Hello,

We run inspection and light clearing crews for ponds, canals and storage basins. We need a tracked underwater crawler, steered by its tracks and worked from the bank through a cable. We would take 40 a year for our depots.

It works at 50 m depth, IP68, in silty water over stones and litter. It should show the pilot the bed ahead by camera and sonar, with two lamps, and push loose silt along. Top speed is 2 km/h. With 130 kg of payload it must climb 30 degree banks, under water and out onto the shore, and hold there if power fails. Each drive output must stand 380 N m when a track jams.

Our access hatches set the limits: 2.0 m long, 1.2 m wide and 0.8 m high, tether plug included. It hangs on four ropes from a small davit, so keep it under 200 kg without payload.

The surface box gives 380 V three-phase, of which the crawler may draw 1,620 W continuously, and talks RS-485. Our tethers end in a straight wet plug, 150 mm long, for an M24 x 1.5 socket with 4 power and 10 signal pins. Payload frames bolt down with M8 screws on 100 mm centres.

Crews have hand tools and no workshop. They must be able to tension and change a track at the waterside.

We aim at 30,000 euros for parts and labour per crawler, and 10,000 euros for all tooling together. You have a general workshop for metal and plastics, with outside firms for castings, mouldings, forgings, sheet work, machining, printing, rubber, springs, coatings and electronics.

Regards,
Fleet manager

The designer's answer:

**What sets the sizes**

Three loads matter: the water at 50 m, a loaded climb in air, and a jammed track. At 50 m the water presses with 5 bar, 0.5 MPa. For the climb I estimate 176 kg plus 130 kg payload. On 30 degrees each track then pulls 306 x 9.81 x 0.5 / 2 = 750 N. In water the machine weighs an estimated 52 kg, so the same climb takes about 446 N a side.

I put one dry hull between the tracks and a flooded cover over it. Sealing the whole outer shape would save the separate hull, but every facet would then carry 5 bar. The open cover carries none and can be thin.

**A dry box at 50 metres**

The hull is 900 x 400 mm, so its lid carries about 0.9 x 0.4 x 500,000 = 180 kN. Aluminium or stainless? Hull and lid come to roughly 41 kg in aluminium. Stainless, thinned to suit its higher strength, would still weigh about 75 kg and take the crawler past 200 kg. I choose 5052 sheet, which folds and welds well, with yield at about 80 MPa beside welds.

A 6 mm U forms floor and walls, so the long bottom corners have no seams. Eight ribs stand 100 mm apart. Spanning 388 mm from wall to wall they would need to be deep, and that room belongs to the motors. Instead each rib has a middle post that props the lid: floor and lid push against each other. A post takes about half its strip's load, 0.5 x 0.5 x 100 x 388 = 9.7 kN, on 20 x 10 mm: 48 MPa. It must end just under the lid, so posts and rim are faced together after welding, leaving 0.1 mm. Knees stiffen the 10 mm end plates.

The lid is 20 mm 6061, pocketed between ridges that lie over the ribs. Seven of those ridges carry the 21 blind M8 payload holes, so the customer's 100 mm grid also sets the rib pitch. A 5.33 mm cord in a 4.1 mm groove is squeezed 23%, under 34 M8 screws.

**Getting torque through the wall**

Two motors placed end to end across the hull would take 2 x 188 = 376 of the 388 mm inside and leave nothing for gearboxes. So they lie lengthwise, each with a right-angle 40:1 gearbox at the rear.

A 750 W motor gives 2.39 x 40 x 0.9 = 86 N m at the sprocket, and 258 N m at peak. Twelve teeth of 60 mm pitch give a working radius of 114.6 mm, so the climb in air needs 750 x 0.1146 = 86 N m before rolling losses. That uses all of the continuous rating; with losses it is short-time duty. In water it needs 51 N m. At 48 r/min the track runs 0.72 x 48 x 60 = 2,070 m/h.

A jam puts 380 N m into the 316 output shaft. Counting only the 30 mm core beside the 5 mm keyway in its 35 mm end, shear is 16 x 380,000 / (π x 30³) = 72 MPa, against about 118 at yield. Track pull must not reach the gearbox, so the shaft has its own two 30208 taper bearings in a cartridge, held by the hull's boss and again by the frame plate.

One lip seal facing 5 bar of silty water would wear quickly. I use two, with oil between them held 0.3 bar above the water by a compensator outside. The outer lip then bears almost no depth, and the inner one runs in clean oil. Wheel hubs are simply packed with grease, which leaves no air for the water to press in on.

**Tracks that follow stones**

Fixed road wheels are cheaper, but one stone would lift a whole side. Five trailing arms a side give each wheel 29 mm of travel over 16 degrees. The worst case is one wheel carrying a side in air, 1,500 N. The 12 mm 6061 arm then bears an estimated 190 MPa against 240, still to be tested. Road wheels and idlers are turned 6061, hard anodised. Sprockets are acetal, milled from plate.

The idler sits on a spring, because the track's path shortens as wheels rise. The spring is pressed 35 mm at 12 N/mm, about 420 N. A screw sets it through a window in the side plate with a 10 mm ring spanner, and draws the idler back 30 mm for a track change: 44 mm of screw travel, less the 14 mm that the spring runs out. The rubber track is bought; a mould of our own would not fit the tooling allowance.

**Cover, nose and blade**

A moulded cover would also eat into that allowance. At 40 a year I build it from 2 mm sheet, laser cut, folded where facets allow and welded elsewhere. Only the nose housing and rear fairing, with shapes awkward in sheet, are printed in PA12. The sonar's head stands out of a barrel, and the camera tilts 30 degrees each way in a window above it and to one side.

The edge of a bare blade would catch on stones. Mine stands 115 mm up, and a rubber lip hangs from it to about 11 mm above the bed. A blade ahead of the tracks, between low cheeks on skids, would look after the nose well, but skids 50 mm up and 515 mm ahead of the first road wheel touch a bank at about 5.5 degrees. So the blade sits between the frames, with its edge 150 mm ahead of that wheel, and the cover's sides end 360 mm up at the nose.

**Wiring and assembly**

Drives, contactor, 24 V converter and controller share one tray. The tether enters at the rear; six sockets at the front serve the nose, the lamps and one payload. Braided grips pass the tether's pull to the rear shackles.

Weld and machine the hull first, then fit gearmotors, cartridges, tray and lid. Frames, sprockets and the sprung side plates follow, then beams, guard bar, blade and tracks. The cover comes last. Its leads have loops that let it rise 700 mm, so it can be unplugged while hanging.

**Against the brief**

- Size: met. 1,795 mm from sonar to guard bar, 1,066 mm over the pivot screws, 724 mm high.
- Mass: met on estimate. I budgeted 155 kg; the pieces add up to nearer 176. The first one must be weighed.
- 50 m and IP68: to be tested under pressure. Local peaks in the ribs may reach 71 MPa of the 80.
- 2 km/h: met, 2.07.
- Steering by the tracks: met for torque on level ground. Turning on the spot in air with the payload, at a friction of 0.58, takes 306 x 9.81 x 0.58 x 680 / (4 x 890) = 333 N a side, or 38 N m of the 86, before rolling losses. In deep silt it is to be tried.
- 30 degrees with payload: met for torque in water. In air it is short-time duty only, and how long a bank the motors' heating allows must still be worked out. Grip has to be tested, since the slope needs a friction of 0.58.
- Driving onto a bank: missed at the tail where a bank steeper than about 24 degrees begins sharply. An even bank is fine. The nose clears 30 degrees: a line at that slope from the first road wheel's foot passes 150 x tan 30 = 87 mm up at the blade's edge, which leaves 28 mm under the blade for the springs' sag, and 558 x tan 30 = 322 mm up at the nose, where the cover ends at 360. But the hull's tail, 100 mm up and 225 mm behind the last road wheel, will drag. Where it sinks into silt, the guard bar, 241 mm up and 468 mm behind that wheel, can touch too from about 27 degrees. Whether the tracks pull them through is to be tried, but the miss stays open: to clear 30 degrees the last road wheels must stand at least 225 - 100 / tan 30 = 52 mm further back, or the hull's tail and the bar must be raised.
- Holding without power: to be tested. The brakes must hold 86 / 40 = 2.2 N m at each motor; their rating isn't in the motor's description yet, and must be got from its maker.
- 380 N m: met by the shaft; the gearbox is bought to that peak rating. The acetal teeth and the track then take 380 / 0.1146 = 3.3 kN, which is to be tested.
- 130 kg payload: met for strength. Its 1,275 N is small beside the water's load on the lid. It has to fit under the cover, clear of the nose leads, so I must still ask you for the size of your payload frames.
- Lifting: to be proof-tested. Each eye is sized for 1,500 N upward, twice its share of 306 kg; ropes that slant to one hook add a sideways pull. Two ropes can end up with the whole load, 1,500 N upward each. At 45 degrees, the most that such eye bolts allow, each pulls 1,500 / cos 45 = 2,120 N, so eyes, beams and screws must stand four times that, 8,500 N along the rope, before breaking. The upward part of that, 6,000 N at each eye, decides the flat rear beam. At 6 mm it would bear about 590 MPa and break. At 12 mm, with each eye 66 mm from its leg and 117 mm of width left between the holes, it bears 6,000 x 66 x 6 / (117 x 12²) = 141 MPa, against about 215 at breaking. The sideways part, the front beam, the eyes and the screws are still to be calculated.
- Supply: met. The ratings add up to 2 x 750 + 120 = 1,620 W. At 48 r/min each motor turns at 1,920 r/min and gives only 2.39 x 201 = 480 W, which leaves room for losses. RS-485 and the M24 socket are fitted.
- Waterside work: tensioning is met. Changing a track is to be tried, as the guide lugs cross the idler with little to spare.
- Seeing and clearing: camera, sonar and two lamps are fitted. How well the lip moves silt is to be tested.
- Cost: not costed, so neither the 30,000 euros per crawler nor the 10,000 for tooling is shown to be kept. Both need quotes before release. Folded sheet, laser-cut plate, printed fairings and a bought track serve both.

Two weak spots remain. The tether plug stands 115 mm behind the tracks and carries 380 V, so a bar of 8 x 46 mm, screwed to both frame plates, runs round it and the bend of its cable. At a friction of 0.58 the loaded crawler can lean on it in air with 306 x 9.81 x 0.58 = 1,741 N. On the middle of its 160 mm back that gives 1,741 x 160 / 4 x 6 / (46 x 8²) = 142 MPa, against about 160 at yield. A knock at full speed can still bend it, so the bar needs a rubber buffer or a stiffer section, sized for that knock, before release. Until then the pilot must keep the stern off walls. A long loaded descent feeds more power back than the drives' 80 W resistors can take continuously, even in water: 446 x 0.575 = 256 W a side at full speed, before losses. If a drive trips on that, the crawler can run away, so the controller must hold such descents to 0.1 m/s, 750 x 0.1 = 75 W a side, and set the brakes at any trip. Both are still to be programmed, and tested on a bank with the payload, before the first crawler is released.

design.py (build123d, millimetres) builds the pieces and their assembly, and ends with product, the parts list, where each made piece names the folder of its shop programs. Its other words: bodies: what moves as one, the first standing still; joins: how the copies of a body hold; joints: a tree, each at 0 in the pose drawn; stops: copies that meet at the end of a range; couples: gears, screws, belts and cables; rolls: how it runs on the floor; springs: their two ends; cables: drawn only; order: each copy with the way it comes from, and how far; show: about six seconds of the product at work; along: threaded on before the wire is fixed; bends: pressed aside as the other moves; carries: the load of its use; yearly: how many are made in a year; spec: the ratings, loads, sizes and flows of such a product; drives: what moves each axis; tools: tool points with their payload. Part 1 of 4:

FILE: design.py
"""Tracked underwater crawler. The nose points to -x; the left side is -y. Sizes across are half-widths from the centre plane."""

import functools
import math

from build123d import *


LEFT, RIGHT = -1, 1
SIDES = (LEFT, RIGHT)
SIDE_NAME = {LEFT: "left", RIGHT: "right"}
STANDING = (Align.CENTER, Align.CENTER, Align.MIN)
HANGING = (Align.CENTER, Align.CENTER, Align.MAX)
CLEARANCE_HOLE = {3: 3.4, 4: 4.5, 5: 5.5, 6: 6.6, 8: 9, 10: 11, 12: 13.5}
PRESS, HARD_PRESS, BEARING_PRESS, SLIP, LEAD_IN, SEAT_CHAMFER = 0.03, 0.06, 0.025, 0.03, 0.8, 0.4

# Tracks
WHEEL_SPAN = 940
DRIVE_X, IDLER_X, AXLE_Z = WHEEL_SPAN / 2, -WHEEL_SPAN / 2, 210
TRACK_Y, TRACK_WIDTH, TRACK_LINKS = 445, 150, 44
CARCASS, TREAD, TRACK_BITE = 10, 10, 0.8  # the wheels press a little into the rubber
DRIVE_R, DRIVE_TEETH, TRACK_PITCH = 110, 12, 60
CORD_DEPTH = DRIVE_TEETH * TRACK_PITCH / (2 * math.pi) - DRIVE_R
DISC_WIDTH, TOOTH_HEIGHT, SPROCKET_WINDOW, IDLER_WINDOW = 20, 12, 36, 58
LUG_IN, LUG_OUT, LUG_HEIGHT = 12, 24, 20  # guide lugs

# Suspension
ROAD_R, ROAD_PITCH, ROAD_COUNT = 55, 170, 5
ROAD_Z = CARCASS + TREAD + ROAD_R
ROAD_X = [(k - (ROAD_COUNT - 1) / 2) * ROAD_PITCH for k in range(ROAD_COUNT)]
ARM_TRAIL, ARM_DROP, ARM_T, ARM_Y, ARM_SWING = 95, 75, 12, TRACK_Y + 53, 16
ARM_WIDTH, ARM_SLOT, ARM_SLOT_AT = 48, (54, 10), 58
ARM_CROTCH = 10  # the radius between leg and lever
PIVOT_X, PIVOT_Z = [x - ARM_TRAIL for x in ROAD_X], ROAD_Z + ARM_DROP
LEVER_ANGLE, LEVER_LENGTH, LEVER_DROP, LEVER_TONGUE = 24, 90, 20, 6  # the spring stands below the lever's line, so that it keeps its leverage through the swing
STOP_RADIUS, STOP_D, STOP_COLLAR, STOP_PLAY = 55, 16, 22, 0.3
SPRING_D, SPRING_WIRE, SPRING_COILS, SPRING_FITTED = 30, 5, 13, 116  # 27 N/mm: in air with the payload a wheel uses about a third of its travel
SPRING_FREE = {"Arm spring": 118, "End spring": 122}  # the first and last arms also hold the track's pull
BUMPER_D, BUMPER_GAP, BUMPER_SQUEEZE = 16, 18, 0.5  # inside the spring; it meets the lever at 11 degrees
SEAT_WIDTH, SEAT_HEIGHT, SEAT_SPIGOT, SEAT_SCREWS = 36, 16, (19.5, 8), 20
BUSH_D, BUSH_FROM, PIN_D, PIN_HEAD, PIN_PILOT, PIN_WASHER = 32, ARM_Y - 6.5, 26, (36, 4), 20, (10.5, 30, 2.5)
AXLE_PILOT, AXLE_COLLAR = 20, (34, 3)
ROAD_HALF, GROOVE_HALF, GROOVE_R, TYRE_FROM, TYRE_WIDTH, TYRE_SEAT_R, TYRE_STRETCH = 43, 26, 27, 29, 12, 47, 1.2
ROAD_WINDOW, ROAD_WINDOW_PCD = 14, 73
WHEEL_BEARING, WHEEL_SEAL = (20, 47, 14), (26, 52, 8)  # bearing 6204 and its lip seal
WHEEL_SEAT, SEAL_SEAT, ROAD_BEARINGS = WHEEL_BEARING[1] - BEARING_PRESS, WHEEL_SEAL[1] - HARD_PRESS, (-30, 16)
GUARD_D, GUARD_FLANGE, GUARD_DIP, GUARD_GAP = 58, 3, 3, 0.5  # a dirt guard dips into each hub's mouth, and forms a labyrinth with it
SEAL_DEPTH, CAP_DEPTH = WHEEL_SEAL[2] + 2 * GUARD_GAP + GUARD_DIP, 8  # of their steps in the hub
HUB_PLUG, GREASE_WAY = 8, 4  # each hub is packed with grease, then pumped until it comes out of the labyrinth, so no air is left for the depth to press in on
ROLLER_R, SPACER_D = 42, 25
ROLLER_Z = AXLE_Z + DRIVE_R - ROLLER_R
ROLLER_AT = [(PIVOT_X[k] + 115, ROLLER_Z) for k in (0, 1, 3)]
SPACER_AT = ROLLER_AT + [(-62, 218)] + [(x + 10, 205) for x in PIVOT_X[3:]]

# Track frames
FRAME_Y, FRAME_T, SIDE_PLATE_Y, SIDE_PLATE_T = 340, 8, ARM_Y + 17, 10
FRAME_OUT, SIDE_PLATE_OUT = FRAME_Y + FRAME_T, SIDE_PLATE_Y + SIDE_PLATE_T
FRAME_FRONT, FRAME_REAR, FRAME_TOP, FRAME_BOTTOM = -636, 576, 362, 130
BEAM_X, BEAM_WIDTH, BEAM_TOP, BEAM_T, BEAM_BOLT_Z, BEAM_BOLTS = 500, 148, 358, 12, 312, 80
BEAM_BEND, EYE_RECESS, EYE_GRIP = 24, 30, 6  # each eye's nut sits in a recess under the beam, so that the eye's thread fills it
BEAM_FOOT, KEY_HOLE = BEAM_BOLT_Z - 20, 18  # the lid's screws come out through the key holes
FRONT_BEAM_X, FRONT_BEAM_WIDTH, FRONT_BEAM_TOP, FRONT_BEAM_T, FRONT_BEAM_FLANGE = -575, 104, 440, 6, (640, 42)  # it holds its eyes close under the rope windows
FRONT_BEAM_SLOT = (320, 50)  # it lightens the web between the eyes
FRONT_EYE, REAR_EYE = Vector(FRONT_BEAM_X, 244, FRONT_BEAM_TOP), Vector(482, 268, BEAM_TOP)
SHACKLE_D, SHACKLE_SPAN, SHACKLE_LEG = 8, 32, 32
BLADE_LINE, BLADE_T = [(-490, 285), (-512, 200), (-490, 115)], 4  # its edge leans back, stands higher than the hull's floor, and clears a 30 degree bank
LIP_T, LIP_WIDTH, LIP_OVER, LIP_UNDER = 8, 584, 34, 130  # a rubber lip sweeps the bed and folds over stones; over and under its row of screws
LIP_SCREWS, LIP_SCREW_UP, LIP_SETTING, LIP_STRIP = [(0, 90 * k) for k in range(-3, 4)], 25, 16, 36  # its slots let it down as it wears
BLADE_BOLTS = [(-612, 268), (-556, 268), (-612, 222), (-556, 228)]
ANODE_AT, COMPENSATOR_AT, COMPENSATOR_SPAN = (330, 200), (300, 322), 66
COMPENSATOR_SCREWS = [(COMPENSATOR_AT[0] + s * COMPENSATOR_SPAN / 2, COMPENSATOR_AT[1]) for s in SIDES]
FRAME_WINDOWS = [(-510, 172, 170, 148), (-120, 240, 155, 80), (-120, 148, 155, 50), (110, 148, 120, 102), (225, 240, 165, 60)]
SPANNER_WINDOW_AT, SPANNER_WINDOW = (-112, 222), (52, 84, 12)  # a spanner swings 45 degrees on the tension screw's hexagon

# Tensioner: the screw sets a plunger, and a spring between plunger and quill holds the idler against the track
IDLER_SHOULDER = 3.5
IDLER_HALF = IDLER_SHOULDER + WHEEL_BEARING[2] + 0.5 + SEAL_DEPTH
FORK_INSIDE = IDLER_HALF + 2 * GUARD_GAP + GUARD_FLANGE
FORK_LEG, FORK_HEIGHT, FORK_BASE, FORK_TIP, FORK_HUB, FORK_NECK = 8, 44, (115, 145), -20, 34, (20, 30)  # behind the hub the legs draw in to the neck: inside, outside
IDLER_AXLE_HALF, IDLER_WINDOW_R = FORK_INSIDE - 0.05, 72
QUILL_D, QUILL_SPIGOT, QUILL_LENGTH, QUILL_FLOOR, FORK_PIN = 35, 28, 146, 5, (8, 40)
RECOIL, EXTEND = 4, 14
SLACKEN, TIGHTEN = 44, 15  # the screw's; drawn back, the idler frees 55 of track, and the guide lugs need 53 to cross it
IDLER_SPRING_D, IDLER_SPRING_WIRE, IDLER_SPRING_COILS, IDLER_SPRING_FREE, IDLER_SPRING_FITTED = 27, 4, 15, 121, 86  # 12 N/mm: 430 N, for 230 N in the track
PLUNGER_D, PLUNGER_LENGTH, PLUNGER_THREAD, PLUNGER_FREE, PLUNGER_FLAT, GUIDE_AT = 31, 34, 22, 17, 15, 28
GUIDE_SCREW, GUIDE_SLOT = 6, 10.2  # its head runs in a slot of the quill and one of the block, on the underside, where they drain
QUILL_X = IDLER_X + FORK_BASE[1]
PLUNGER_X = QUILL_X + QUILL_FLOOR + IDLER_SPRING_FITTED
BLOCK_LENGTH, BLOCK_BORE, BLOCK_WING, BLOCK_HEIGHT, BLOCK_HALF = 146, 134, 30, 46, 22
GUIDE_X, BLOCK_X = PLUNGER_X + GUIDE_AT, QUILL_X + QUILL_LENGTH + SLACKEN - EXTEND + 2 - BLOCK_BORE
BLOCK_LEG, BLOCK_DOWEL, LEG_WINDOW = 34, (8, 20), (20, 42, 9)  # two legs stand on the frame plate, each with a screw and a dowel
LEG_SCREWS, LEG_DOWELS, WING_SCREWS = (11, BLOCK_LENGTH - 11), (25, BLOCK_LENGTH - 25), [(BLOCK_WING / 2, 12 * s) for s in SIDES]
INNER_TIES, DOWEL_AT = SPACER_AT + [(BLOCK_X + x, AXLE_Z) for x in LEG_SCREWS], [(BLOCK_X + x, AXLE_Z) for x in LEG_DOWELS]
OUTER_TIES = SPACER_AT + [(BLOCK_X + x, AXLE_Z + z) for x, z in WING_SCREWS]
TENSION_D, TENSION_PITCH, TENSION_REACH, TENSION_THREAD, SCREW_HEXAGON = 16, 2, 104, 94, (10, 39, 53)  # the hexagon: across, from, to
JOURNAL_D, THRUST_BUSH, THRUST_FLANGE, QUILL_BUSH = 18, (20, 12), (26, 1), (39, 40)  # polymer bushes keep screw and quill off the aluminium
THRUST_X, THRUST_WALL = BLOCK_X + BLOCK_BORE - THRUST_FLANGE[1], BLOCK_LENGTH - BLOCK_BORE + THRUST_FLANGE[1]

# Hull
HULL_FRONT, HULL_REAR, HULL_Y, HULL_FLOOR, HULL_TOP = -335, 565, 200, 100, 300
HULL_T, HULL_BEND, END_T = 6, 10, 10
HULL_X, HULL_HALF = (HULL_FRONT + HULL_REAR) / 2, (HULL_REAR - HULL_FRONT) / 2
RIB_PITCH, RIB_COUNT, RIB_T, RIB_DEPTH, RIB_POST = 100, 8, 10, 24, 20  # at 5 bar, 50 m, they bear about 50 MPa; welded 5052 yields at 80
BILGE_HAUNCH, POST_HAUNCH, LIMBER_Y = 50, 20, 72
END_RIB_Y, END_RIB_DEPTH, END_HAUNCH, CORNER_RIB_Z, SNIPE = 56, 20, 30, 205, 8  # knees tie each end to the next rib, and keep its seam to about 50 MPa
*RIB_X, FLOOR_RIB_X = [HULL_X + (k - (RIB_COUNT - 1) / 2) * RIB_PITCH for k in range(RIB_COUNT)]
RIM_T, RIM_IN, RIM_OUT, LID_T = 15, 20, 22, 20
WELD_STOCK, SPOT_FACE = 1, 0.5  # faces that seat or seal are cut in the welded hull
LID_Z, LID_SPIGOT, SPIGOT_PLAY = HULL_TOP + RIM_T, 5, 0.15  # the lid's spigot props the rim against the water
LID_TOP = LID_Z - LID_SPIGOT + LID_T
POST_GAP, POST_STOCK = 0.1, 2  # the ribs' posts are cut long, and faced with the rim in the welded hull
POST_TOP = LID_Z - LID_SPIGOT - POST_GAP
CORD_D, CORD_INSET, CORD_CORNER, CORD_GROOVE = 5.33, 8, 30, (7.2, 4.1)
LID_BOLT_OUT, LID_BOLT_STEPS = 10, (12, 5)
LID_POCKET_Y, LID_POCKET_WIDTH, LID_POCKET_CORNER, LID_POCKET_DEPTH = 93, 162, 14, 16  # they stop short of the sealing face
LID_POCKETS = {84: [(x + RIB_PITCH / 2 - HULL_X, s * LID_POCKET_Y) for x in RIB_X for s in SIDES], 66: [(a * 391, s * LID_POCKET_Y) for a in SIDES for s in SIDES]}  # length: middles
PAYLOAD_HOLES, PAYLOAD_DEPTH = [(x - HULL_X, k * RIB_PITCH) for x in RIB_X for k in (-1, 0, 1)], 15  # for payload and ballast
OUTRIGGER_AT, OUTRIGGER_D = [(x, z) for x in (RIB_X[0], RIB_X[3]) for z in (160, 265)], 36
PLUG_Z, DEPTH_SENSOR_Z, TEST_PLUG_Y = 262, 195, -120
BAR_LINE, BAR_SIZE, BAR_Z = [(520, FRAME_Y - 4), (592, FRAME_Y - 4), (804, 80)], (8, 46, 12), PLUG_Z + 2  # half of the bar that guards the tether's plug; its thickness, height and bend
BAR_BOLTS = [(535, BAR_Z), (563, BAR_Z)]
FRONT_SOCKET_Y = {name: (k - 2.5) * 56 for k, name in enumerate(("left lamp", "tilt", "payload", "sonar", "camera", "right lamp"))}
FRONT_PORTS = [(y, PLUG_Z, 16) for y in FRONT_SOCKET_Y.values()] + [(0, DEPTH_SENSOR_Z, 16)]  # place and thread
REAR_PORTS, SPOT_FACE_D = [(0, PLUG_Z, 24), (TEST_PLUG_Y, PLUG_Z, 12)], {12: 22, 16: 30, 24: 42}
SOCKET_SHANK = {16: END_T + 10, 24: END_T + 14}  # through the wall and a thin nut

# Drive line
BOSS_D, BOSS_FROM, BOSS_TO, BOSS_PCD = 150, 178, 212, 128
CARTRIDGE_D, CARTRIDGE_FROM, CARTRIDGE_TO, CARTRIDGE_FLANGE = 100, 198, TRACK_Y - 25, 14
TAPER_BEARING, TAPER_AT = (40, 80, 19.75), (199, CARTRIDGE_TO - 30)  # bearing 30208; the backs of the two cones
SLIDING_SEAT, BEARING_SEAT, BEARING_SEAT_FROM = TAPER_BEARING[0] - 0.01, TAPER_BEARING[0] + 0.02, TAPER_AT[1] - 20  # h6 under the cone that the nut sets, m6 under the other
SEAL_LAND, SEAL_WIDTH, SEAL_OUTSIDE, SEAL_AT = 50, 8, (85, 90), (CARTRIDGE_TO - 28, CARTRIDGE_TO - 8)
OIL_Y = (SEAL_AT[0] + SEAL_WIDTH + SEAL_AT[1]) / 2
O_RING_AT, O_RING_GROOVE = 205, (95.2, 4)
CARTRIDGE_WAIST, SHAFT_WAIST, WAIST_RAMP = (84, 234, FRAME_Y - 4), (35, 225, BEARING_SEAT_FROM - 10), 2  # between their seats: across, from, to; the run of each end for its depth
SHAFT_FROM, SHAFT_THREAD_FROM, SEAT_FROM, SHAFT_TO, SHAFT_D, GEAR_BORE = 90, 187, TAPER_AT[0] + 5, TRACK_Y + 53, 40, 35
GEAR_KEY, HUB_KEY = (10, 8, 80, 136), (12, 8, 70, TRACK_Y + 16)  # DIN 6885 A: width, height, length, middle
KEY_DEPTH, KEYWAY_DEPTH = 5, 3.3  # in the shaft and in the hub
HUB_FROM, HUB_TO, HUB_D, HUB_FLANGE_D, HUB_PCD = CARTRIDGE_TO + 3, SHAFT_TO + 1, 60, 116, 84
END_WASHER = (56, 6)
GEARBOX_SIZE, GEARBOX_WIDTH, GEARBOX_NECK, GEAR_RATIO = 140, 104, 110, 40
MOTOR_X, MOTOR_Y = DRIVE_X - GEARBOX_NECK, BOSS_FROM - GEARBOX_WIDTH / 2
MOTOR_FLANGE, MOTOR_SPIGOT, MOTOR_PCD, MOTOR_SHAFT = 80, 70, 90, 19  # standard 80-frame servo flange
STATOR_LENGTH, BRAKE_LENGTH, ENCODER_LENGTH = 125, 35, 28

# Tray and what it carries: middle of each unit, and the span of its two screws along x
TRAY_FROM, TRAY_TO, TRAY_Y, TRAY_T, TRAY_LIFT = -295, 167, 150, 4, 36
TRAY_Z = HULL_FLOOR + HULL_T + TRAY_LIFT
TRAY_TOP = TRAY_Z + TRAY_T
POST_AT, EARTH_AT, POST_D = [(x, s * 32) for x in (-275, 125) for s in SIDES], (215, 0), 16
UNITS = {"Servo drive": ([(62, -120), (62, 120)], 184), "Converter": ([(-222, -102)], 134), "Contactor": ([(-90, -124)], 80), "Terminal block": ([(-92, -62)], 96),
         "Video modem": ([(30, 54)], 90)}
UNIT_FOOT = 3
UNIT_SCREWS = [(x + s * span / 2, y) for places, span in UNITS.values() for x, y in places for s in SIDES]
BOARD_AT, BOARD_SIZE, BOARD_T, BOARD_LIFT = (-202, 98), (180, 100), 1.6, 10
BOARD_HOLES = [(a * (BOARD_SIZE[0] / 2 - 5), b * (BOARD_SIZE[1] / 2 - 5)) for a in (-1, 0, 1) for b in SIDES]
BOARD_PLUGS = {"supply": (-68, -41), "bus": (-46, -41), "contactor": (-22, -41), "stop": (22, -41), "drives": (60, -41), "left brake": (81, -20), "right brake": (81, 0), "leak": (81, 20),
               "lamps": (-70, 41), "tilt": (-52, 41), "sonar": (-34, 41), "payload": (-16, 41), "depth": (40, 41), "modem": (62, 41)}
LEAK_PROBE_AT = (130, 0)

# Cover: corners of its outer skin on the right side
SKIN, SKIN_BEND, WELD_GAP = 2, 2, 0.04
DECK_Z, COVER_Y, LEDGE_Y, SKIRT_Z = 450, FRAME_OUT + SKIN, 333, 335
NOSE_X, HIP_X, TAIL_X, TAIL_Z = -898, 392, 576, 362
BROW, RIDGE, SHOULDER, CHIN = Vector(-715, 67, 686), Vector(-35, 103, 724), Vector(-286, 257, 650), Vector(-876, 204, DECK_Z)
HIP, FLANK_FOOT = Vector(HIP_X, LEDGE_Y, DECK_Z), Vector(-655, LEDGE_Y, DECK_Z)
SHOULDER_TIP_X, SHOULDER_TIP_Z, VALLEY_X, VALLEY_FOOT_X = -649, 544, -645, -701
CHEEK_OUTLINE = [(-588, SKIRT_Z), (NOSE_X, 360)]  # above a 30 degree line from the first road wheel's foot
FASCIA, CHEEK_LIP, RIDGE_VENT = 35, 20, (120, 2)
EYE_WINDOW_X, EYE_WINDOW_Y = (417, 558), (236, LEDGE_Y)
ROPE_WINDOW = [(-607, 202), (-614, 268), (-498, 259), (-505, 202)]
SKIRT_SCREW_X, SKIRT_SCREW_Z = [509 - 103 * k for k in range(11)], 350
COVER_SCREWS = [(x, SKIRT_SCREW_Z) for x in SKIRT_SCREW_X]
REST_PINS, REST_PIN = [(-568, 342), (148, 342)], (6, 12)  # the skirts rest on them, with the screw holes in line
FAIRING_SECTIONS = [(397, 3, 1, 2), (434, 67, 5, 18), (564, 88, 40, 54)]  # x, half-width, height of eaves and of ridge over the tail
FAIRING_SCREWS = [(452, 0), (538, 0)]
LAMP_X, LAMP_Y, LAMP_Z, LAMP_HALF, LAMP_BRACKET_T = -730, 296, 492, 36, 4
LAMP_FOOT_SCREWS, LAMP_TAIL = (-18, 18), 38
GROMMET_HOLE, GROMMET_Y, GROMMET_Z = 28, 287, 487  # the lamp's plug, 26 across, passes through

# Nose: u across, v up its slope, w out of it
NOSE_PLATE_T, NOSE_FRAME_WIDTH = 5, 26
NOSE_OPENINGS = [(42, 23, 150), (66, 111, 196)]  # for sonar and camera: half-width, from, to
HOUSING_HALF, HOUSING_WALL, HOUSING_SIDE, HOUSING_MIDDLE = 69, 3, (-826, 614), (-834, 624)  # front and top, at the eaves and at the ridge
HOUSING_SCREWS = [(s * 78, v) for s in SIDES for v in (120, 178)]
SONAR_Z, BARREL_D, BARREL_FRONT, BARREL_WALL, SONAR_TIP = 508, 86, -928, 6, -987
SONAR_D, SONAR_HEAD_D, SONAR_LENGTH, SONAR_PCD = 70, 46, 116, 59
TILT_X, CAMERA_Y, TILT_Z, TILT_RANGE = -807, 47, 588, 30  # the camera sits in its window, and looks down past the sonar's barrel
CAMERA_R, CAMERA_HALF, CAMERA_WINDOW = 15, 20, (36, 58, 6)
CRADLE_Y, TILT_BRACKET_Y, THIN = 20, 31, 2  # from the camera's middle
TILT_BRACKET_SCREWS, ACTUATOR_LENGTH, ACTUATOR_SCREWS, CRADLE_SCREWS = [(77, 143), (77, 163)], 46, 20, 12


# ---------------------------------------------------------------- sketches and places

def half_section(*corners):
    """The section of a turned piece from (radius, height) corners; a third number chamfers that corner."""
    points = []
    for before, (r, z, *chamfer_size), after in zip(corners[-1:] + corners[:-1], corners, corners[1:] + corners[:1]):
        here = Vector(r, z)
        points += [here + (Vector(*other[:2]) - here).normalized() * chamfer_size[0] for other in (before, after)] if chamfer_size else [here]
    with BuildSketch(Plane.XZ) as section:
        Polygon(*points, align=None)
    return section.sketch


def ring_section(bore, outside, width, edge=0.3):
    return half_section((bore / 2, 0, edge), (outside / 2, 0, edge), (outside / 2, width, edge), (bore / 2, width, edge))


def folded_section(plane, corners, thickness, radius):
    """A strip of sheet along the given middle line, bent at each corner to an inside radius."""
    with BuildSketch(plane) as strip:
        with BuildLine():
            FilletPolyline(*corners, radius=radius + thickness / 2)
        trace(line_width=thickness)
    return strip.sketch


def rims(part, *diameters):
    """The round edges of these diameters."""
    return [edge for edge in part.edges().filter_by(GeomType.CIRCLE) if any(abs(2 * edge.radius - d) < 0.001 for d in diameters) and edge.is_closed]


def polar(radius, angle, about=(0, 0)):
    return about[0] + radius * math.cos(math.radians(angle)), about[1] + radius * math.sin(math.radians(angle))


def bolt_circle(diameter, count, start=0):
    return [polar(diameter / 2, start + 360 * k / count) for k in range(count)]


def facing(origin, z_dir, x_dir=None):
    return Plane(origin, x_dir or ((0, 1, 0) if abs(Vector(z_dir).X) > 0.9 else (1, 0, 0)), z_dir).location


def outward(s, x, y, z):
    """On side s, with the piece's z pointing away from the centre plane."""
    return facing((x, s * y, z), (0, s, 0))


def inward(s, x, y, z):
    return facing((x, s * y, z), (0, -s, 0))


def upright(s, y, thickness, x=0, z=0):
    """A plate drawn in side view, standing on side s with its inner face at y."""
    return facing((x, -y if s == LEFT else y + thickness, z), (0, -1, 0))


def upside_down(x, y, z):
    return facing((x, y, z), (0, 0, -1))


def lever_point(along, up, pivot=(0, 0)):
    return polar(up, LEVER_ANGLE + 90, polar(along, LEVER_ANGLE, pivot))


def seat_screws(pivot_x):
    return [lever_point(LEVER_LENGTH + s * SEAT_SCREWS / 2, SPRING_FITTED - LEVER_DROP + SEAT_HEIGHT / 2, (pivot_x, PIVOT_Z)) for s in SIDES]


def lid_bolts():
    (nx, ny), a, b = LID_BOLT_STEPS, HULL_HALF + LID_BOLT_OUT, HULL_Y + LID_BOLT_OUT
    return [(a * (2 * i / nx - 1), s * b) for s in SIDES for i in range(nx + 1)] + [(s * a, b * (2 * j / ny - 1)) for s in SIDES for j in range(1, ny)]


def beam_bolts(x):
    return [(x + s * BEAM_BOLTS / 2, BEAM_BOLT_Z) for s in SIDES]


# ---------------------------------------------------------------- cover: facets of 2 mm sheet, folded where they can be and welded elsewhere

def through(a, b, c):
    return Plane(a, z_dir=(b - a).cross(c - a))


def on_plane(plane, x=None, y=None, z=None):
    """The point of a plane that has the two given coordinates."""
    free = Vector(x is None, y is None, z is None)
    start = Vector(x or 0, y or 0, z or 0)
    return start + free * ((plane.origin - start).dot(plane.z_dir) / free.dot(plane.z_dir))


def across(point, s=LEFT):
    return Vector(point.X, s * point.Y, point.Z)


CHEEK_PLANE, FLANK_PLANE = through(BROW, RIDGE, CHIN), through(SHOULDER, HIP, FLANK_FOOT)
TAIL_PLANE = through(HIP, across(HIP), Vector(TAIL_X, 0, TAIL_Z))
SHOULDER_TIP = on_plane(FLANK_PLANE, x=SHOULDER_TIP_X, z=SHOULDER_TIP_Z)
SHOULDER_PLANE = through(RIDGE, SHOULDER, SHOULDER_TIP)
VALLEY_WAY = CHEEK_PLANE.z_dir.cross(SHOULDER_PLANE.z_dir)
VALLEY = RIDGE + VALLEY_WAY * ((VALLEY_X - RIDGE.X) / VALLEY_WAY.X)
VALLEY_FOOT = on_plane(CHEEK_PLANE, x=VALLEY_FOOT_X, z=DECK_Z)
NOSE_WAY = across(BROW - CHIN, 0)
NOSE_PLANE = Plane(across(CHIN, 0), (0, -1, 0), Vector(0, -1, 0).cross(NOSE_WAY))
FOLDS = [("top", "left cheek"), ("top", "right cheek"), ("back", "tail")] + [(f"{side} {a}", f"{side} {b}") for side in SIDE_NAME.values() for a, b in
                                                                             (("shoulder", "flank"), ("deck", "skirt"), ("deck", "fascia"), ("skirt", "lip"), ("front", "gusset"))]


@functools.cache
def facets():
    """Each facet's corners, anticlockwise from outside."""
    corner, hem, deck_end, tail_end = Vector(NOSE_X, COVER_Y, DECK_Z), Vector(NOSE_X, COVER_Y, DECK_Z - FASCIA), Vector(HIP_X, COVER_Y, DECK_Z), Vector(TAIL_X, COVER_Y, TAIL_Z)
    lip_foot, lip_top = CHEEK_OUTLINE[-1][1] + 10, hem.Z - 2 * SKIN
    whole = {"top": [BROW, RIDGE], "back": [RIDGE, HIP], "tail": [HIP, deck_end, tail_end], "nose": [CHIN, BROW]}
    right = {"cheek": [BROW, RIDGE, VALLEY, VALLEY_FOOT, CHIN], "shoulder": [RIDGE, SHOULDER, SHOULDER_TIP, VALLEY], "flank": [SHOULDER, HIP, FLANK_FOOT, SHOULDER_TIP],
             "gable": [RIDGE, HIP, SHOULDER], "front": [SHOULDER_TIP, FLANK_FOOT, VALLEY_FOOT], "gusset": [VALLEY, SHOULDER_TIP, VALLEY_FOOT],
             "deck": [corner, across(corner, 0), across(CHIN, 0), CHIN, VALLEY_FOOT, FLANK_FOOT, HIP, deck_end], "fascia": [corner, hem, across(hem, 0), across(corner, 0)],
             "skirt": [corner, deck_end, tail_end, Vector(TAIL_X, COVER_Y, SKIRT_Z), *(Vector(x, COVER_Y, z) for x, z in CHEEK_OUTLINE), hem],
             "lip": [Vector(NOSE_X, COVER_Y - y, z) for y, z in ((0, lip_foot), (CHEEK_LIP, lip_foot), (CHEEK_LIP, lip_top), (0, lip_top))]}
    loops = {name: half + [across(p) for p in half[::-1]] for name, half in whole.items()}
    loops |= {f"{SIDE_NAME[s]} {name}": [across(p, s) for p in loop] for s in SIDES for name, loop in right.items()}
    return {name: loop if normal_of(loop).dot(loop[0] - Vector(0, 0, HULL_TOP)) > 0 else loop[::-1] for name, loop in loops.items()}


def sides_of(loop):
    return list(zip(loop, loop[1:] + loop[:1]))


def normal_of(loop):
    return sum((a.cross(b) for a, b in sides_of(loop)), Vector()).normalized()


def facet_plane(name):
    loop = facets()[name]
    return Plane(loop[0], loop[1] - loop[0], normal_of(loop))


def crease(name, a, b):
    """The facet beyond the side a to b, and the angle to it: positive over a ridge, negative in a valley."""
    way, normal = (b - a).normalized(), normal_of(facets()[name])
    for other, loop in facets().items():
        if any((q - p).normalized().dot(way) < -0.99999 and (p - a).cross(way).length < 0.01 and min((p - a).dot(way), (b - q).dot(way)) > 1 for p, q in sides_of(loop)):
            return other, math.atan2(normal.cross(normal_of(loop)).dot(way), normal.dot(normal_of(loop)))
    return None, 0


@functools.cache
def trimmed(name):
    """A facet's sides, set back for the bend or the corner weld at each: (start, end, next facet, angle)."""
    normal, lines = normal_of(facets()[name]), []
    for a, b in sides_of(facets()[name]):
        other, angle = crease(name, a, b)
        lean = math.tan(abs(angle) / 2)
        bent = (name, other) in FOLDS or (other, name) in FOLDS
        setback = (SKIN_BEND + SKIN * (angle > 0)) * lean if bent else SKIN * (angle > 0) * lean + WELD_GAP * bool(other)
        shift = normal.cross((b - a).normalized()) * setback
        lines.append([a + shift, b + shift, other, angle])
    for first, second in sides_of(lines):
        one, two = (first[1] - first[0]).normalized(), (second[1] - second[0]).normalized()
        if abs(sine := one.cross(two).dot(normal)) > 0.01:
            first[1] = second[0] = first[0] + one * ((second[0] - first[0]).cross(two).dot(normal) / sine)
    return lines


def facet_sketch(name, plane=None):
    """The flat of a facet, on its own plane or another."""
    own, corners = facet_plane(name), []
    for point in (p for line in trimmed(name) for p in line[:2]):
        if all((point - seen).length > 0.01 for seen in corners):
            corners.append(point)
    with BuildSketch(plane or own) as flat:
        Polygon(*((q.X, q.Y) for q in map(own.to_local_coords, corners)), align=None)
    return flat.sketch


def fold(name, other):
    """Section, axis and angle of the bend from one facet to the next."""
    a, b, _, angle = next(line for line in trimmed(name) if line[2] == other)
    d, c, _, _ = next(line for line in trimmed(other) if line[2] == name)
    way, normal = (b - a).normalized(), normal_of(facets()[name])
    start, end = a + way * (max((c - a).dot(way), 0) + SKIN), b + way * (min((d - b).dot(way), 0) - SKIN)
    section = Face(Wire.make_polygon([start, end, end - normal * SKIN, start - normal * SKIN]))
    axis = Axis(a - normal * (SKIN_BEND + SKIN), way) if angle > 0 else Axis(a + normal * SKIN_BEND, -way)
    return section, axis, math.degrees(abs(angle))


def folded_panel(base, *flanges):
    with BuildPart() as panel:
        for name in (base, *flanges):
            extrude(facet_sketch(name), SKIN, dir=-facet_plane(name).z_dir)
        for pair in FOLDS:
            if pair[1] in flanges:
                revolve(*fold(*pair))
    return panel.part


def nose_half_width(v):
    return CHIN.Y + (BROW.Y - CHIN.Y) * v / NOSE_WAY.length


def nose_outline(inset, foot):
    """The nose's trapezium, drawn in by inset at the top and the sides and by foot at the deck."""
    slant = inset * math.hypot(1, (CHIN.Y - BROW.Y) / NOSE_WAY.length)
    return [(s * (nose_half_width(v) - slant), v) for s, v in ((-1, foot), (1, foot), (1, NOSE_WAY.length - inset), (-1, NOSE_WAY.length - inset))]


NOSE_SCREWS = [(s * (nose_half_width(v) - 15), v) for s in SIDES for v in (53, 154, 255)] + [(0, NOSE_WAY.length - 14), (-110, 14), (110, 14)]


def lamp_lead_place(s):
    plane = facet_plane(f"{SIDE_NAME[s]} front")
    return facing(on_plane(plane, y=s * GROMMET_Y, z=GROMMET_Z), plane.z_dir, plane.x_dir)


def tail_place(x, y):
    return facing(on_plane(TAIL_PLANE, x=x, y=y), facet_plane("tail").z_dir, (0, 1, 0))


def gable_place(s):
    plane = facet_plane("right gable")
    return plane.location if s == RIGHT else facing(across(plane.origin - plane.z_dir * SKIN), -across(plane.z_dir), across(plane.x_dir))


def make_bonnet():
    return folded_panel("top", "left cheek", "right cheek")


def make_back_panel():
    with BuildPart() as panel:
        add(folded_panel("back", "tail"))
        with BuildSketch(tail := facet_plane("tail")) as windows:  # for the rear lifting eyes
            front, rear, inner, outer = *EYE_WINDOW_X, *EYE_WINDOW_Y
            for s in SIDES:
                Polygon(*(tuple(tail.to_local_coords(on_plane(tail, x=x, y=s * y)))[:2] for x, y in ((front, inner), (rear, inner), (rear, outer), (front, outer))[::s]), align=None)
            fillet(windows.vertices(), 4)
        extrude(amount=SKIN, both=True, mode=Mode.SUBTRACT)
        with Locations(*(tail_place(*p) for p in FAIRING_SCREWS)):
            Hole(CLEARANCE_HOLE[5] / 2, SKIN)
        with Locations(*(tail_place(518, s * 42) for s in SIDES)):  # air leaves here as the cover floods
            Hole(20, SKIN)
        seam = next((a + b) / 2 for a, b, other, _ in trimmed("back") if other == "top")
        with Locations(facing(seam, facet_plane("back").z_dir, (0, 1, 0))):  # and the last of it at the ridge
            Box(RIDGE_VENT[0], 2 * RIDGE_VENT[1], 2 * SKIN, mode=Mode.SUBTRACT)
    return panel.part


def make_right_shoulder():
    with BuildPart() as panel:
        add(folded_panel("right shoulder", "right flank"))
        plane = facet_plane("right shoulder")
        with BuildSketch(plane) as window:
            Polygon(*(tuple(plane.to_local_coords(on_plane(plane, x=x, y=y)))[:2] for x, y in ROPE_WINDOW), align=None)
            fillet(window.vertices(), 3)
        extrude(amount=SKIN, both=True, mode=Mode.SUBTRACT)
    return panel.part


def make_right_shoulder_front():
    with BuildPart() as panel:
        add(folded_panel("right front", "right gusset"))
        with Locations(lamp_lead_place(RIGHT)):  # for the lamp's lead
            Hole(GROMMET_HOLE / 2, SKIN)
    return panel.part


def make_right_side_panel():
    with BuildPart() as panel:
        add(folded_panel("right deck", "right skirt", "right fascia", "right lip"))
        with Locations(*(outward(RIGHT, x, COVER_Y, z) for x, z in COVER_SCREWS)):
            Hole(7 / 2, SKIN)
        with BuildSketch(Plane.XZ.offset(-COVER_Y)):  # each notch leads the skirt onto its pin
            with Locations(*((x, z + REST_PIN[0] / 2) for x, z in REST_PINS)):
                Polygon((-3.3, 0), (-3.3, -4), (-9, -12), (9, -12), (3.3, -4), (3.3, 0), align=None)
        extrude(amount=SKIN, mode=Mode.SUBTRACT)
        with Locations(*((LAMP_X, LAMP_Y + y, DECK_Z) for y in LAMP_FOOT_SCREWS)):
            Hole(CLEARANCE_HOLE[4] / 2, SKIN)
    return panel.part


def left_of(right_piece):
    with BuildPart() as piece:
        mirror(right_piece, Plane.XZ)
    return piece.part


def make_left_shoulder():
    return left_of(make_right_shoulder())


def make_left_shoulder_front():
    return left_of(make_right_shoulder_front())


def make_left_side_panel():
    return left_of(make_right_side_panel())


def make_gable():
    with BuildPart() as panel:
        extrude(facet_sketch("right gable", Plane.XY), SKIN, dir=(0, 0, -1))
    return panel.part


def make_nose_frame():
    with BuildPart() as frame:
        extrude(facet_sketch("nose"), SKIN, dir=-NOSE_PLANE.z_dir)
        with BuildSketch(NOSE_PLANE) as openings:
            Polygon(*nose_outline(NOSE_FRAME_WIDTH, NOSE_FRAME_WIDTH), align=None)
            fillet(openings.vertices(), 10)
            with Locations(*NOSE_SCREWS):
                Circle(6.4 / 2)  # for M5 clinch nuts
        extrude(amount=-SKIN, mode=Mode.SUBTRACT)
    return frame.part


def make_rear_fairing():
    def section(x, half, eaves, ridge, wall=0):
        foot = on_plane(TAIL_PLANE, x=x, y=0).Z
        corners = [(half - wall, foot - wall), (0.85 * half - wall, foot + eaves - wall), (0, foot + ridge - wall)]
        return Face(Wire.make_polygon([(x, y, z) for y, z in corners] + [(x, -y, z) for y, z in corners[1::-1]]))

    tip, waist, mouth = FAIRING_SECTIONS
    with BuildPart() as fairing:
        loft([section(*row) for row in FAIRING_SECTIONS], ruled=True)
        shell = fairing.part
        loft([section(*waist, wall=3.5), section(*mouth, wall=3.5)], ruled=True, mode=Mode.SUBTRACT)
        with BuildPart(mode=Mode.PRIVATE) as bosses:
            with Locations(*(tail_place(*p) for p in FAIRING_SCREWS)):
                Cylinder(7, mouth[3], align=STANDING)
        add(bosses.part & shell)
        with Locations(*(tail_place(*p) for p in FAIRING_SCREWS)):
            Cylinder(3, 11, align=STANDING, mode=Mode.SUBTRACT)  # for M5 inserts
    return fairing.part


def make_lamp_bracket():
    half, height = LAMP_HALF + LAMP_BRACKET_T / 2, LAMP_Z - DECK_Z
    with BuildPart() as bracket:
        extrude(folded_section(Plane.YZ, [(-half, height + 13), (-half, LAMP_BRACKET_T / 2), (half, LAMP_BRACKET_T / 2), (half, height + 13)], LAMP_BRACKET_T, 5), 13, both=True)
        fillet(bracket.edges().filter_by(Axis.Y).group_by(Axis.Z)[-1], 10)
        with Locations(*(outward(s, 0, LAMP_HALF + LAMP_BRACKET_T, height) for s in SIDES)):
            Hole(CLEARANCE_HOLE[6] / 2, LAMP_BRACKET_T)
        with Locations(*((0, y, LAMP_BRACKET_T) for y in LAMP_FOOT_SCREWS)):
            Hole(4 / 2, LAMP_BRACKET_T)
    return bracket.part


# ---------------------------------------------------------------- nose

TILT_ON_NOSE = NOSE_PLANE.to_local_coords(Vector(TILT_X, 0, TILT_Z))


def make_nose_plate():
    with BuildPart() as plate:
        with BuildSketch() as outline:
            Polygon(*nose_outline(1, 2), align=None)
            fillet(outline.vertices(), 4)
            for half, low, high in NOSE_OPENINGS:
                with Locations((0, (low + high) / 2)):
                    RectangleRounded(2 * half, high - low, 8, mode=Mode.SUBTRACT)
        extrude(amount=NOSE_PLATE_T)
        for places, diameter in ((NOSE_SCREWS, CLEARANCE_HOLE[5]), (HOUSING_SCREWS, 5), (TILT_BRACKET_SCREWS, 4)):
            with Locations(*places):
                Hole(diameter / 2)
    return plate.part


def make_nose_housing():
    """A ridged dormer over the camera and a barrel for the sonar, on a flange that lies on the nose plate."""
    def dormer(floor, wall=0):
        rows = ((wall - HOUSING_HALF, HOUSING_SIDE), (0, HOUSING_MIDDLE), (HOUSING_HALF - wall, HOUSING_SIDE))
        return [Face(Wire.make_polygon([(front + wall, y, floor), (front + wall, y, top - wall), (BROW.X, y, top - wall), (BROW.X, y, floor)])) for y, (front, top) in rows]

    seat = NOSE_PLANE.offset(NOSE_PLATE_T)
    barrel = Plane((BARREL_FRONT, 0, SONAR_Z), z_dir=(1, 0, 0), x_dir=(0, 1, 0))
    with BuildPart() as housing:
        loft(dormer(SONAR_Z), ruled=True)
        with Locations(barrel):
            Cylinder(BARREL_D / 2, 130, align=STANDING)
        chamfer(housing.edges().group_by(Axis.X)[0], 3)
        with BuildSketch(seat) as flange:
            with Locations((0, 153)):
                RectangleRounded(174, 104, 9)
            with Locations((0, 63)):
                RectangleRounded(100, 118, 30)
        extrude(amount=4)
        split(bisect_by=seat)
        loft(dormer(SONAR_Z + SONAR_D / 2 + 4, HOUSING_WALL), ruled=True, mode=Mode.SUBTRACT)
        with Locations(barrel.offset(BARREL_WALL)):
            Cylinder(SONAR_D / 2 + 0.5, 150, align=STANDING, mode=Mode.SUBTRACT)
        with BuildSketch(barrel):
            Circle(SONAR_HEAD_D / 2 + 0.5)
            with Locations(*bolt_circle(SONAR_PCD, 4, 45)):
                Circle(CLEARANCE_HOLE[4] / 2)
        extrude(amount=BARREL_WALL, mode=Mode.SUBTRACT)
        with BuildSketch(Plane.YZ.offset(TILT_X - CAMERA_HALF / 2)):  # the camera looks out here
            with Locations((CAMERA_Y, TILT_Z - 6)):
                RectangleRounded(*CAMERA_WINDOW)
        extrude(amount=-CAMERA_HALF, mode=Mode.SUBTRACT)
        with BuildSketch(seat):
            with Locations(*HOUSING_SCREWS):
                Circle(CLEARANCE_HOLE[5] / 2)
        extrude(amount=4, mode=Mode.SUBTRACT)
    return housing.part


def make_tilt_bracket():
    """In the nose's own axes: its foot lies behind the nose plate, and its leg reaches forward into the dormer."""
    half, leg, (_, v, w) = 19, TILT_BRACKET_Y + THIN / 2 - CAMERA_Y, TILT_ON_NOSE
    with BuildPart() as bracket:
        extrude(folded_section(Plane.XZ.offset(-v), [(TILT_BRACKET_SCREWS[0][0] + 8, -THIN / 2), (leg, -THIN / 2), (leg, w + half)], THIN, THIN), half, both=True)
        fillet(bracket.edges().filter_by(Axis.X).group_by(Axis.Z)[-1], half - 1)
        with Locations(*TILT_BRACKET_SCREWS):
            Hole(CLEARANCE_HOLE[4] / 2, THIN)
        with BuildSketch(Plane.YZ.offset(leg - THIN / 2)):
            with Locations((v, w)):
                Circle(10.5)
                with GridLocations(ACTUATOR_SCREWS, ACTUATOR_SCREWS, 2, 2):
                    Circle(CLEARANCE_HOLE[3] / 2)
        extrude(amount=THIN, mode=Mode.SUBTRACT)
    return bracket.part


def make_camera_cradle():
    floor, leg = -CAMERA_R - 2 - THIN / 2, -CRADLE_Y - THIN / 2
    with BuildPart() as cradle:
        extrude(folded_section(Plane.YZ, [(8, floor), (leg, floor), (leg, 9)], THIN, THIN), 12, both=True)
        with Locations(*((s * CRADLE_SCREWS / 2, 0, floor + THIN / 2) for s in SIDES), *(inward(LEFT, s * CRADLE_SCREWS / 2, CRADLE_Y, 0) for s in SIDES)):
            Hole(CLEARANCE_HOLE[3] / 2, THIN)
    return cradle.part


# ---------------------------------------------------------------- blade and frames

def lip_place(out=0):
    """On the blade's lowest face, in the middle of the row of screws: x up that face, z forward out of it."""
    (x0, z0), (x1, z1) = BLADE_LINE[-2:]
    up = Vector(x0 - x1, 0, z0 - z1).normalized()
    return facing(Vector(x1, 0, z1) + up * LIP_SCREW_UP, up.cross(Vector(0, 1, 0)), up) * Pos(0, 0, BLADE_T / 2 + out)


def make_blade():
    with BuildPart() as blade:
        extrude(folded_section(Plane.XZ, BLADE_LINE, BLADE_T, 6), FRAME_Y - BLADE_T, both=True)
        with Locations(*(lip_place() * Pos(*p) for p in LIP_SCREWS)):
            Hole(CLEARANCE_HOLE[6] / 2, BLADE_T + 1)
    return blade.part


def make_blade_lip():
    """Rubber belting with fabric plies."""
    with BuildPart() as lip:
        with BuildSketch():
            with Locations(((LIP_OVER - LIP_UNDER) / 2, 0)):
                RectangleRounded(LIP_OVER + LIP_UNDER, LIP_WIDTH, 10)
            with Locations(*((LIP_SETTING / 2, y) for _, y in LIP_SCREWS)):
                SlotCenterToCenter(LIP_SETTING, LIP_T, mode=Mode.SUBTRACT)
        extrude(amount=LIP_T)
    return lip.part


def make_lip_strip():
    with BuildPart() as strip:
        with BuildSketch():
            RectangleRounded(LIP_STRIP, LIP_WIDTH, 5)
        extrude(amount=BLADE_T)
        with Locations(*LIP_SCREWS):
            Hole(CLEARANCE_HOLE[6] / 2)
    return strip.part


def make_blade_bracket():
    """It holds the blade between the frame plates, under the front beam's legs."""
    with BuildPart() as bracket:
        with BuildSketch() as outline:
            Polygon((-498, 117), (-482, 117), (-482, 286), (-637, 286), (-637, 210), align=None)
            fillet(outline.vertices(), 5)
            with Locations(*BLADE_BOLTS):
                Circle(CLEARANCE_HOLE[8] / 2, mode=Mode.SUBTRACT)
        extrude(amount=BLADE_T)
    return bracket.part


def make_guard_bar():
    """From frame plate to frame plate, round the tether's plug and the bend of its cable."""
    thickness, height, bend = BAR_SIZE
    with BuildPart() as bar:
        extrude(folded_section(Plane.XY.offset(BAR_Z), BAR_LINE + [(x, -y) for x, y in BAR_LINE[::-1]], thickness, bend), height / 2, both=True)
        with Locations(*(outward(s, x, FRAME_Y, z) for s in SIDES for x, z in BAR_BOLTS)):
            Hole(CLEARANCE_HOLE[8] / 2, thickness)
    return bar.part


def make_frame_plate():
    with BuildPart() as plate:
        with BuildSketch() as outline:
            Polygon((FRAME_FRONT, FRAME_TOP), (FRAME_FRONT, 200), (-470, FRAME_BOTTOM), (530, FRAME_BOTTOM), (FRAME_REAR, 200), (FRAME_REAR, FRAME_TOP - 12), (FRAME_REAR - 30, FRAME_TOP), align=None)
            fillet(outline.vertices(), 10)
            for x, z, length, height in FRAME_WINDOWS:
                with Locations((x, z)):
                    RectangleRounded(length, height, 20, align=Align.MIN, mode=Mode.SUBTRACT)
        extrude(amount=FRAME_T)
        for places, diameter in (([(DRIVE_X, AXLE_Z)], CARTRIDGE_D), (OUTRIGGER_AT, CLEARANCE_HOLE[12]), (INNER_TIES, CLEARANCE_HOLE[10]), (DOWEL_AT, BLOCK_DOWEL[0]), (REST_PINS, REST_PIN[0]),
                                 (beam_bolts(FRONT_BEAM_X) + beam_bolts(BEAM_X) + BLADE_BOLTS + BAR_BOLTS + [ANODE_AT], 8), ([(x, SKIRT_SCREW_Z) for x in SKIRT_SCREW_X], 6), (COMPENSATOR_SCREWS, 4)):
            with Locations(*places):
                Hole(diameter / 2)
    return plate.part

def make_side_plate():
    lobes = [(x + dx, z) for x in PIVOT_X for dx, z in ((-48, 168), (-20, 127), (20, 127), (70, 168))]
    short = math.degrees((STOP_PLAY - 0.05) / STOP_RADIUS)  # the slot's ends stop the arm; its flanks stay clear of the pin
    with BuildPart() as plate:
        with BuildSketch() as outline:
            Polygon((-468, 306), (-468, 146), *lobes[1:], (330, 188), (392, 212), (376, 306), align=None)
            fillet(outline.vertices(), 12)
            for x in PIVOT_X:
                with Locations((x, PIVOT_Z)):
                    SlotArc(Edge.make_circle(STOP_RADIUS, start_angle=LEVER_ANGLE + short, end_angle=LEVER_ANGLE + ARM_SWING - short), STOP_D + 2 * STOP_PLAY, mode=Mode.SUBTRACT)
            with Locations(*((x - 8, 252) for x in PIVOT_X[:2] + PIVOT_X[3:])):
                Circle(11, mode=Mode.SUBTRACT)
            with Locations(*((x + 112, 228) for x in PIVOT_X[2:])):
                SlotOverall(40, 18, rotation=-35, mode=Mode.SUBTRACT)
            with Locations(SPANNER_WINDOW_AT):
                RectangleRounded(*SPANNER_WINDOW, mode=Mode.SUBTRACT)
        extrude(amount=SIDE_PLATE_T)
        for places, diameter in (([(x, PIVOT_Z) for x in PIVOT_X], PIN_PILOT), (OUTER_TIES, CLEARANCE_HOLE[10]), ([p for x in PIVOT_X for p in seat_screws(x)], CLEARANCE_HOLE[6])):
            with Locations(*places):
                Hole(diameter / 2)
        chamfer(rims(plate, PIN_PILOT), SEAT_CHAMFER)
    return plate.part


def beam_with_legs(width, top, thickness, eye, bend=HULL_BEND):
    """From the middle of its top face. Its legs are screwed to the frame plates; eye is the place of a lifting eye on it."""
    y, z = FRAME_Y - thickness / 2, -thickness / 2
    with BuildPart() as beam:
        extrude(folded_section(Plane.YZ, [(-y, BEAM_FOOT - top), (-y, z), (y, z), (y, BEAM_FOOT - top)], thickness, bend), width / 2, both=True)
        fillet(beam.edges().filter_by(Axis.Y).group_by(Axis.Z)[0], 10)
        with Locations(*((eye[0], s * eye[1]) for s in SIDES)):
            Hole(CLEARANCE_HOLE[12] / 2, thickness)
        with Locations(*(outward(s, x, FRAME_Y, z - top) for s in SIDES for x, z in beam_bolts(0))):
            Hole(CLEARANCE_HOLE[8] / 2, thickness)
    return beam.part


def make_cross_beam():
    with BuildPart() as beam:
        add(beam_with_legs(BEAM_WIDTH, BEAM_TOP, BEAM_T, (REAR_EYE.X - BEAM_X, REAR_EYE.Y), BEAM_BEND))
        with Locations(*(upside_down(REAR_EYE.X - BEAM_X, s * REAR_EYE.Y, -BEAM_T) for s in SIDES)):
            Hole(EYE_RECESS / 2, BEAM_T - EYE_GRIP)
        with Locations(*((HULL_X + x - BEAM_X, y) for x, y in lid_bolts() if abs(HULL_X + x - BEAM_X) < (BEAM_WIDTH + KEY_HOLE) / 2)):
            Hole(KEY_HOLE / 2, BEAM_T)
    return beam.part


def make_front_beam():
    """A channel between its legs."""
    x, z, (length, depth) = (FRONT_BEAM_WIDTH + FRONT_BEAM_T) / 2 + HULL_BEND, -FRONT_BEAM_T / 2, FRONT_BEAM_FLANGE
    with BuildPart() as beam:
        add(beam_with_legs(FRONT_BEAM_WIDTH, FRONT_BEAM_TOP, FRONT_BEAM_T, (0, FRONT_EYE.Y)))
        with BuildSketch(Plane.XZ):
            add(folded_section(Plane.XY, [(-x, -depth), (-x, z), (x, z), (x, -depth)], FRONT_BEAM_T, HULL_BEND))
            Rectangle(FRONT_BEAM_WIDTH, 4 * FRONT_BEAM_T, mode=Mode.SUBTRACT)
        extrude(amount=length / 2, both=True)
        with BuildSketch():
            SlotOverall(*FRONT_BEAM_SLOT, rotation=90)
        extrude(amount=-FRONT_BEAM_T, mode=Mode.SUBTRACT)
    return beam.part


def make_spacer():
    length, r = SIDE_PLATE_Y - FRAME_OUT, SPACER_D / 2 - 0.1
    with BuildPart() as spacer:
        revolve(half_section((0, 22), (5, 22), (5, 0), (r, 0, 0.8), (r, length, 0.8), (5, length), (5, length - 22), (0, length - 22)), Axis.Z)
    return spacer.part


def make_carrier_roller():
    start, end, bore, waist, band = FRAME_OUT + 1 - TRACK_Y, SIDE_PLATE_Y - 1 - TRACK_Y, SPACER_D / 2, 17, 40
    with BuildPart() as roller:
        revolve(half_section((bore, start, 0.8), (waist, start, 1), (waist, -band), (ROLLER_R, -band, 1.5), (ROLLER_R, -GROOVE_HALF), (waist, -GROOVE_HALF), (waist, GROOVE_HALF),
                             (ROLLER_R, GROOVE_HALF), (ROLLER_R, band, 1.5), (waist, band), (waist, end, 1), (bore, end, 0.8)), Axis.Z)
    return roller.part


# ---------------------------------------------------------------- suspension

def make_swing_arm():
    wheel, leg_angle = (ARM_TRAIL, -ARM_DROP), -math.degrees(math.atan2(ARM_DROP, ARM_TRAIL))
    middle, leg, stop = (ARM_TRAIL / 2, -ARM_DROP / 2), math.hypot(ARM_TRAIL, ARM_DROP), lever_point(STOP_RADIUS, 0)
    foot = [(16, -14), (16, 0), (7.5, 0), (6, LEVER_TONGUE), (-6, LEVER_TONGUE), (-7.5, 0), (STOP_RADIUS - LEVER_LENGTH + 8, 0)]  # its tongue centres the spring and meets the bumper
    lever = [(0, -20), (LEVER_LENGTH - 20, -LEVER_DROP - 20), *((LEVER_LENGTH + along, up - LEVER_DROP) for along, up in foot), (STOP_RADIUS + 8, 12), (0, 12)]
    with BuildPart() as arm:
        with BuildSketch() as outline:
            with Locations(middle):
                SlotCenterToCenter(leg, ARM_WIDTH, rotation=leg_angle)
            Circle(BUSH_D / 2 + 9)
            Polygon(*(lever_point(*p) for p in lever), align=None)
            with Locations(stop):
                Circle(STOP_D)
            fillet(outline.vertices().sort_by_distance((*polar(45, leg_angle + 26), 0))[0], ARM_CROTCH)
            with Locations(polar(ARM_SLOT_AT, leg_angle)):
                SlotOverall(*ARM_SLOT, rotation=leg_angle, mode=Mode.SUBTRACT)
        extrude(amount=ARM_T)
        for place, diameter in (((0, 0), BUSH_D), (wheel, AXLE_PILOT), (stop, STOP_D)):
            with Locations(place):
                Hole(diameter / 2)
        chamfer(rims(arm, BUSH_D, AXLE_PILOT, STOP_D), SEAT_CHAMFER)
    return arm.part


def make_arm_bush():
    flange, end, r = ARM_Y + ARM_T / 2 - BUSH_FROM, SIDE_PLATE_Y - 0.2 - BUSH_FROM, (BUSH_D + HARD_PRESS) / 2
    with BuildPart() as bush:
        revolve(half_section((PIN_D / 2, 0, 0.5), (r, 0, 0.8), (r, flange), (BUSH_D / 2 + 3, flange, 0.5), (BUSH_D / 2 + 3, end, 0.5), (PIN_D / 2, end, 0.5)), Axis.Z)
    return bush.part


def make_stop_pin():
    """From the arm's inner face. Its collar is shut in between arm and side plate."""
    gap, r, collar = SIDE_PLATE_Y - ARM_Y + ARM_T / 2, (STOP_D + PRESS) / 2, STOP_COLLAR / 2
    with BuildPart() as pin:
        revolve(half_section((0, 0), (r, 0, 0.8), (r, ARM_T), (collar, ARM_T, 0.5), (collar, gap - 1, 0.5), (STOP_D / 2, gap - 1), (STOP_D / 2, gap + SIDE_PLATE_T, 0.8), (0, gap + SIDE_PLATE_T)), Axis.Z)
    return pin.part


def make_pivot_pin():
    """From under its head. A screw draws its shoulder against the side plate."""
    shoulder, r, pilot, (head, high) = SIDE_PLATE_Y - BUSH_FROM + 0.2, PIN_D / 2 - 0.05, (PIN_PILOT - SLIP) / 2, PIN_HEAD
    end = shoulder + SIDE_PLATE_T - 0.5
    with BuildPart() as pin:
        revolve(half_section((0, -high), (head / 2, -high, 0.5), (head / 2, 0, 0.3), (r, 0), (r, shoulder, 0.3), (pilot, shoulder), (pilot, end, 0.8), (5, end), (5, end - 22), (0, end - 22)), Axis.Z)
    return pin.part


AXLE_LAND = (ROAD_BEARINGS[1] + WHEEL_BEARING[2], ARM_Y - ARM_T / 2 - TRACK_Y - AXLE_COLLAR[1])


def make_wheel_axle():
    """About the middle of the track. A screw draws its collar against the arm. The seal's land is ground and hard chromed."""
    start, r, land, pilot, (collar, thick) = ROAD_BEARINGS[0] - 0.2, (WHEEL_BEARING[0] - SLIP) / 2, WHEEL_SEAL[0] / 2, (AXLE_PILOT + PRESS) / 2, AXLE_COLLAR
    step, arm = AXLE_LAND[0], AXLE_LAND[1] + thick
    end = arm + ARM_T - 0.5
    with BuildPart() as axle:
        revolve(half_section((0, start + 19), (4, start + 19), (4, start), (r, start, 0.8), (r, step), (land, step, 0.8), (land, arm - thick), (collar / 2, arm - thick, 0.5), (collar / 2, arm, 0.5),
                             (pilot, arm), (pilot, end, 0.8), (5, end), (5, end - 28), (0, end - 28)), Axis.Z)
    return axle.part


def make_road_wheel():
    """Seal and end cap each bear on a step against the water, and each tyre lies behind a bead."""
    low, high, bore, mouth = ROAD_BEARINGS[0] + WHEEL_BEARING[2], ROAD_BEARINGS[1], WHEEL_SEAT / 2, SEAL_SEAT / 2
    seat, bead = TYRE_SEAT_R, TYRE_FROM + TYRE_WIDTH

    def half(step):
        return [(bore, step, 0.5), (mouth, step), (mouth, ROAD_HALF, 0.8), (seat + 2, ROAD_HALF, 1), (seat + 2, bead), (seat, bead), (seat, TYRE_FROM), (seat + 3, TYRE_FROM), (seat + 3, GROOVE_HALF), (GROOVE_R, GROOVE_HALF)]

    with BuildPart() as wheel:
        revolve(half_section((21, low), (21, high), (bore, high), *half(ROAD_HALF - SEAL_DEPTH), *((r, -z, *c) for r, z, *c in half(ROAD_HALF - CAP_DEPTH)[::-1]), (bore, low)), Axis.Z)
        with PolarLocations(ROAD_WINDOW_PCD / 2, 8):
            Hole(ROAD_WINDOW / 2)
        with Locations(Plane.YZ.offset(GROOVE_R)):
            Hole(HUB_PLUG / 2, 10)
    return wheel.part


def make_dirt_guard():
    """From the plane of the hub's face. It sits on the seal's land, against the collar."""
    bore, plug, collar, face = (WHEEL_SEAL[0] - 1.5 * HARD_PRESS) / 2, WHEEL_SEAL[1] / 2 - GUARD_GAP, AXLE_COLLAR[0] / 2 + 0.2, GUARD_GAP + GUARD_FLANGE
    back = face + GUARD_GAP - AXLE_COLLAR[1]
    with BuildPart() as guard:
        revolve(half_section((bore, -GUARD_DIP, 0.3), (plug, -GUARD_DIP, 0.5), (plug, GUARD_GAP), (GUARD_D / 2, GUARD_GAP, 0.3), (GUARD_D / 2, face, 0.8), (collar, face, 0.3), (collar, back), (bore, back, 0.5)), Axis.Z)
    return guard.part


def make_tyre():
    with BuildPart() as tyre:
        revolve(ring_section(2 * (TYRE_SEAT_R - TYRE_STRETCH), 2 * ROAD_R, TYRE_WIDTH, 1), Axis.Z)
    return tyre.part


def make_arm_spring():
    with BuildPart() as spring:
        add(make_ring(SPRING_D - 2 * SPRING_WIRE, SPRING_D, SPRING_FITTED))
    return spring.part


def make_end_spring():
    """Wound longer than the other arms' springs, and fitted to the same length."""
    return make_arm_spring()


BUMPER_LENGTH = SPRING_FITTED - LEVER_TONGUE - BUMPER_GAP


def make_bumper():
    """Polyurethane cord, 90 Shore A."""
    with BuildPart() as bumper:
        Cylinder(BUMPER_D / 2, BUMPER_LENGTH, align=STANDING)
    return bumper.part
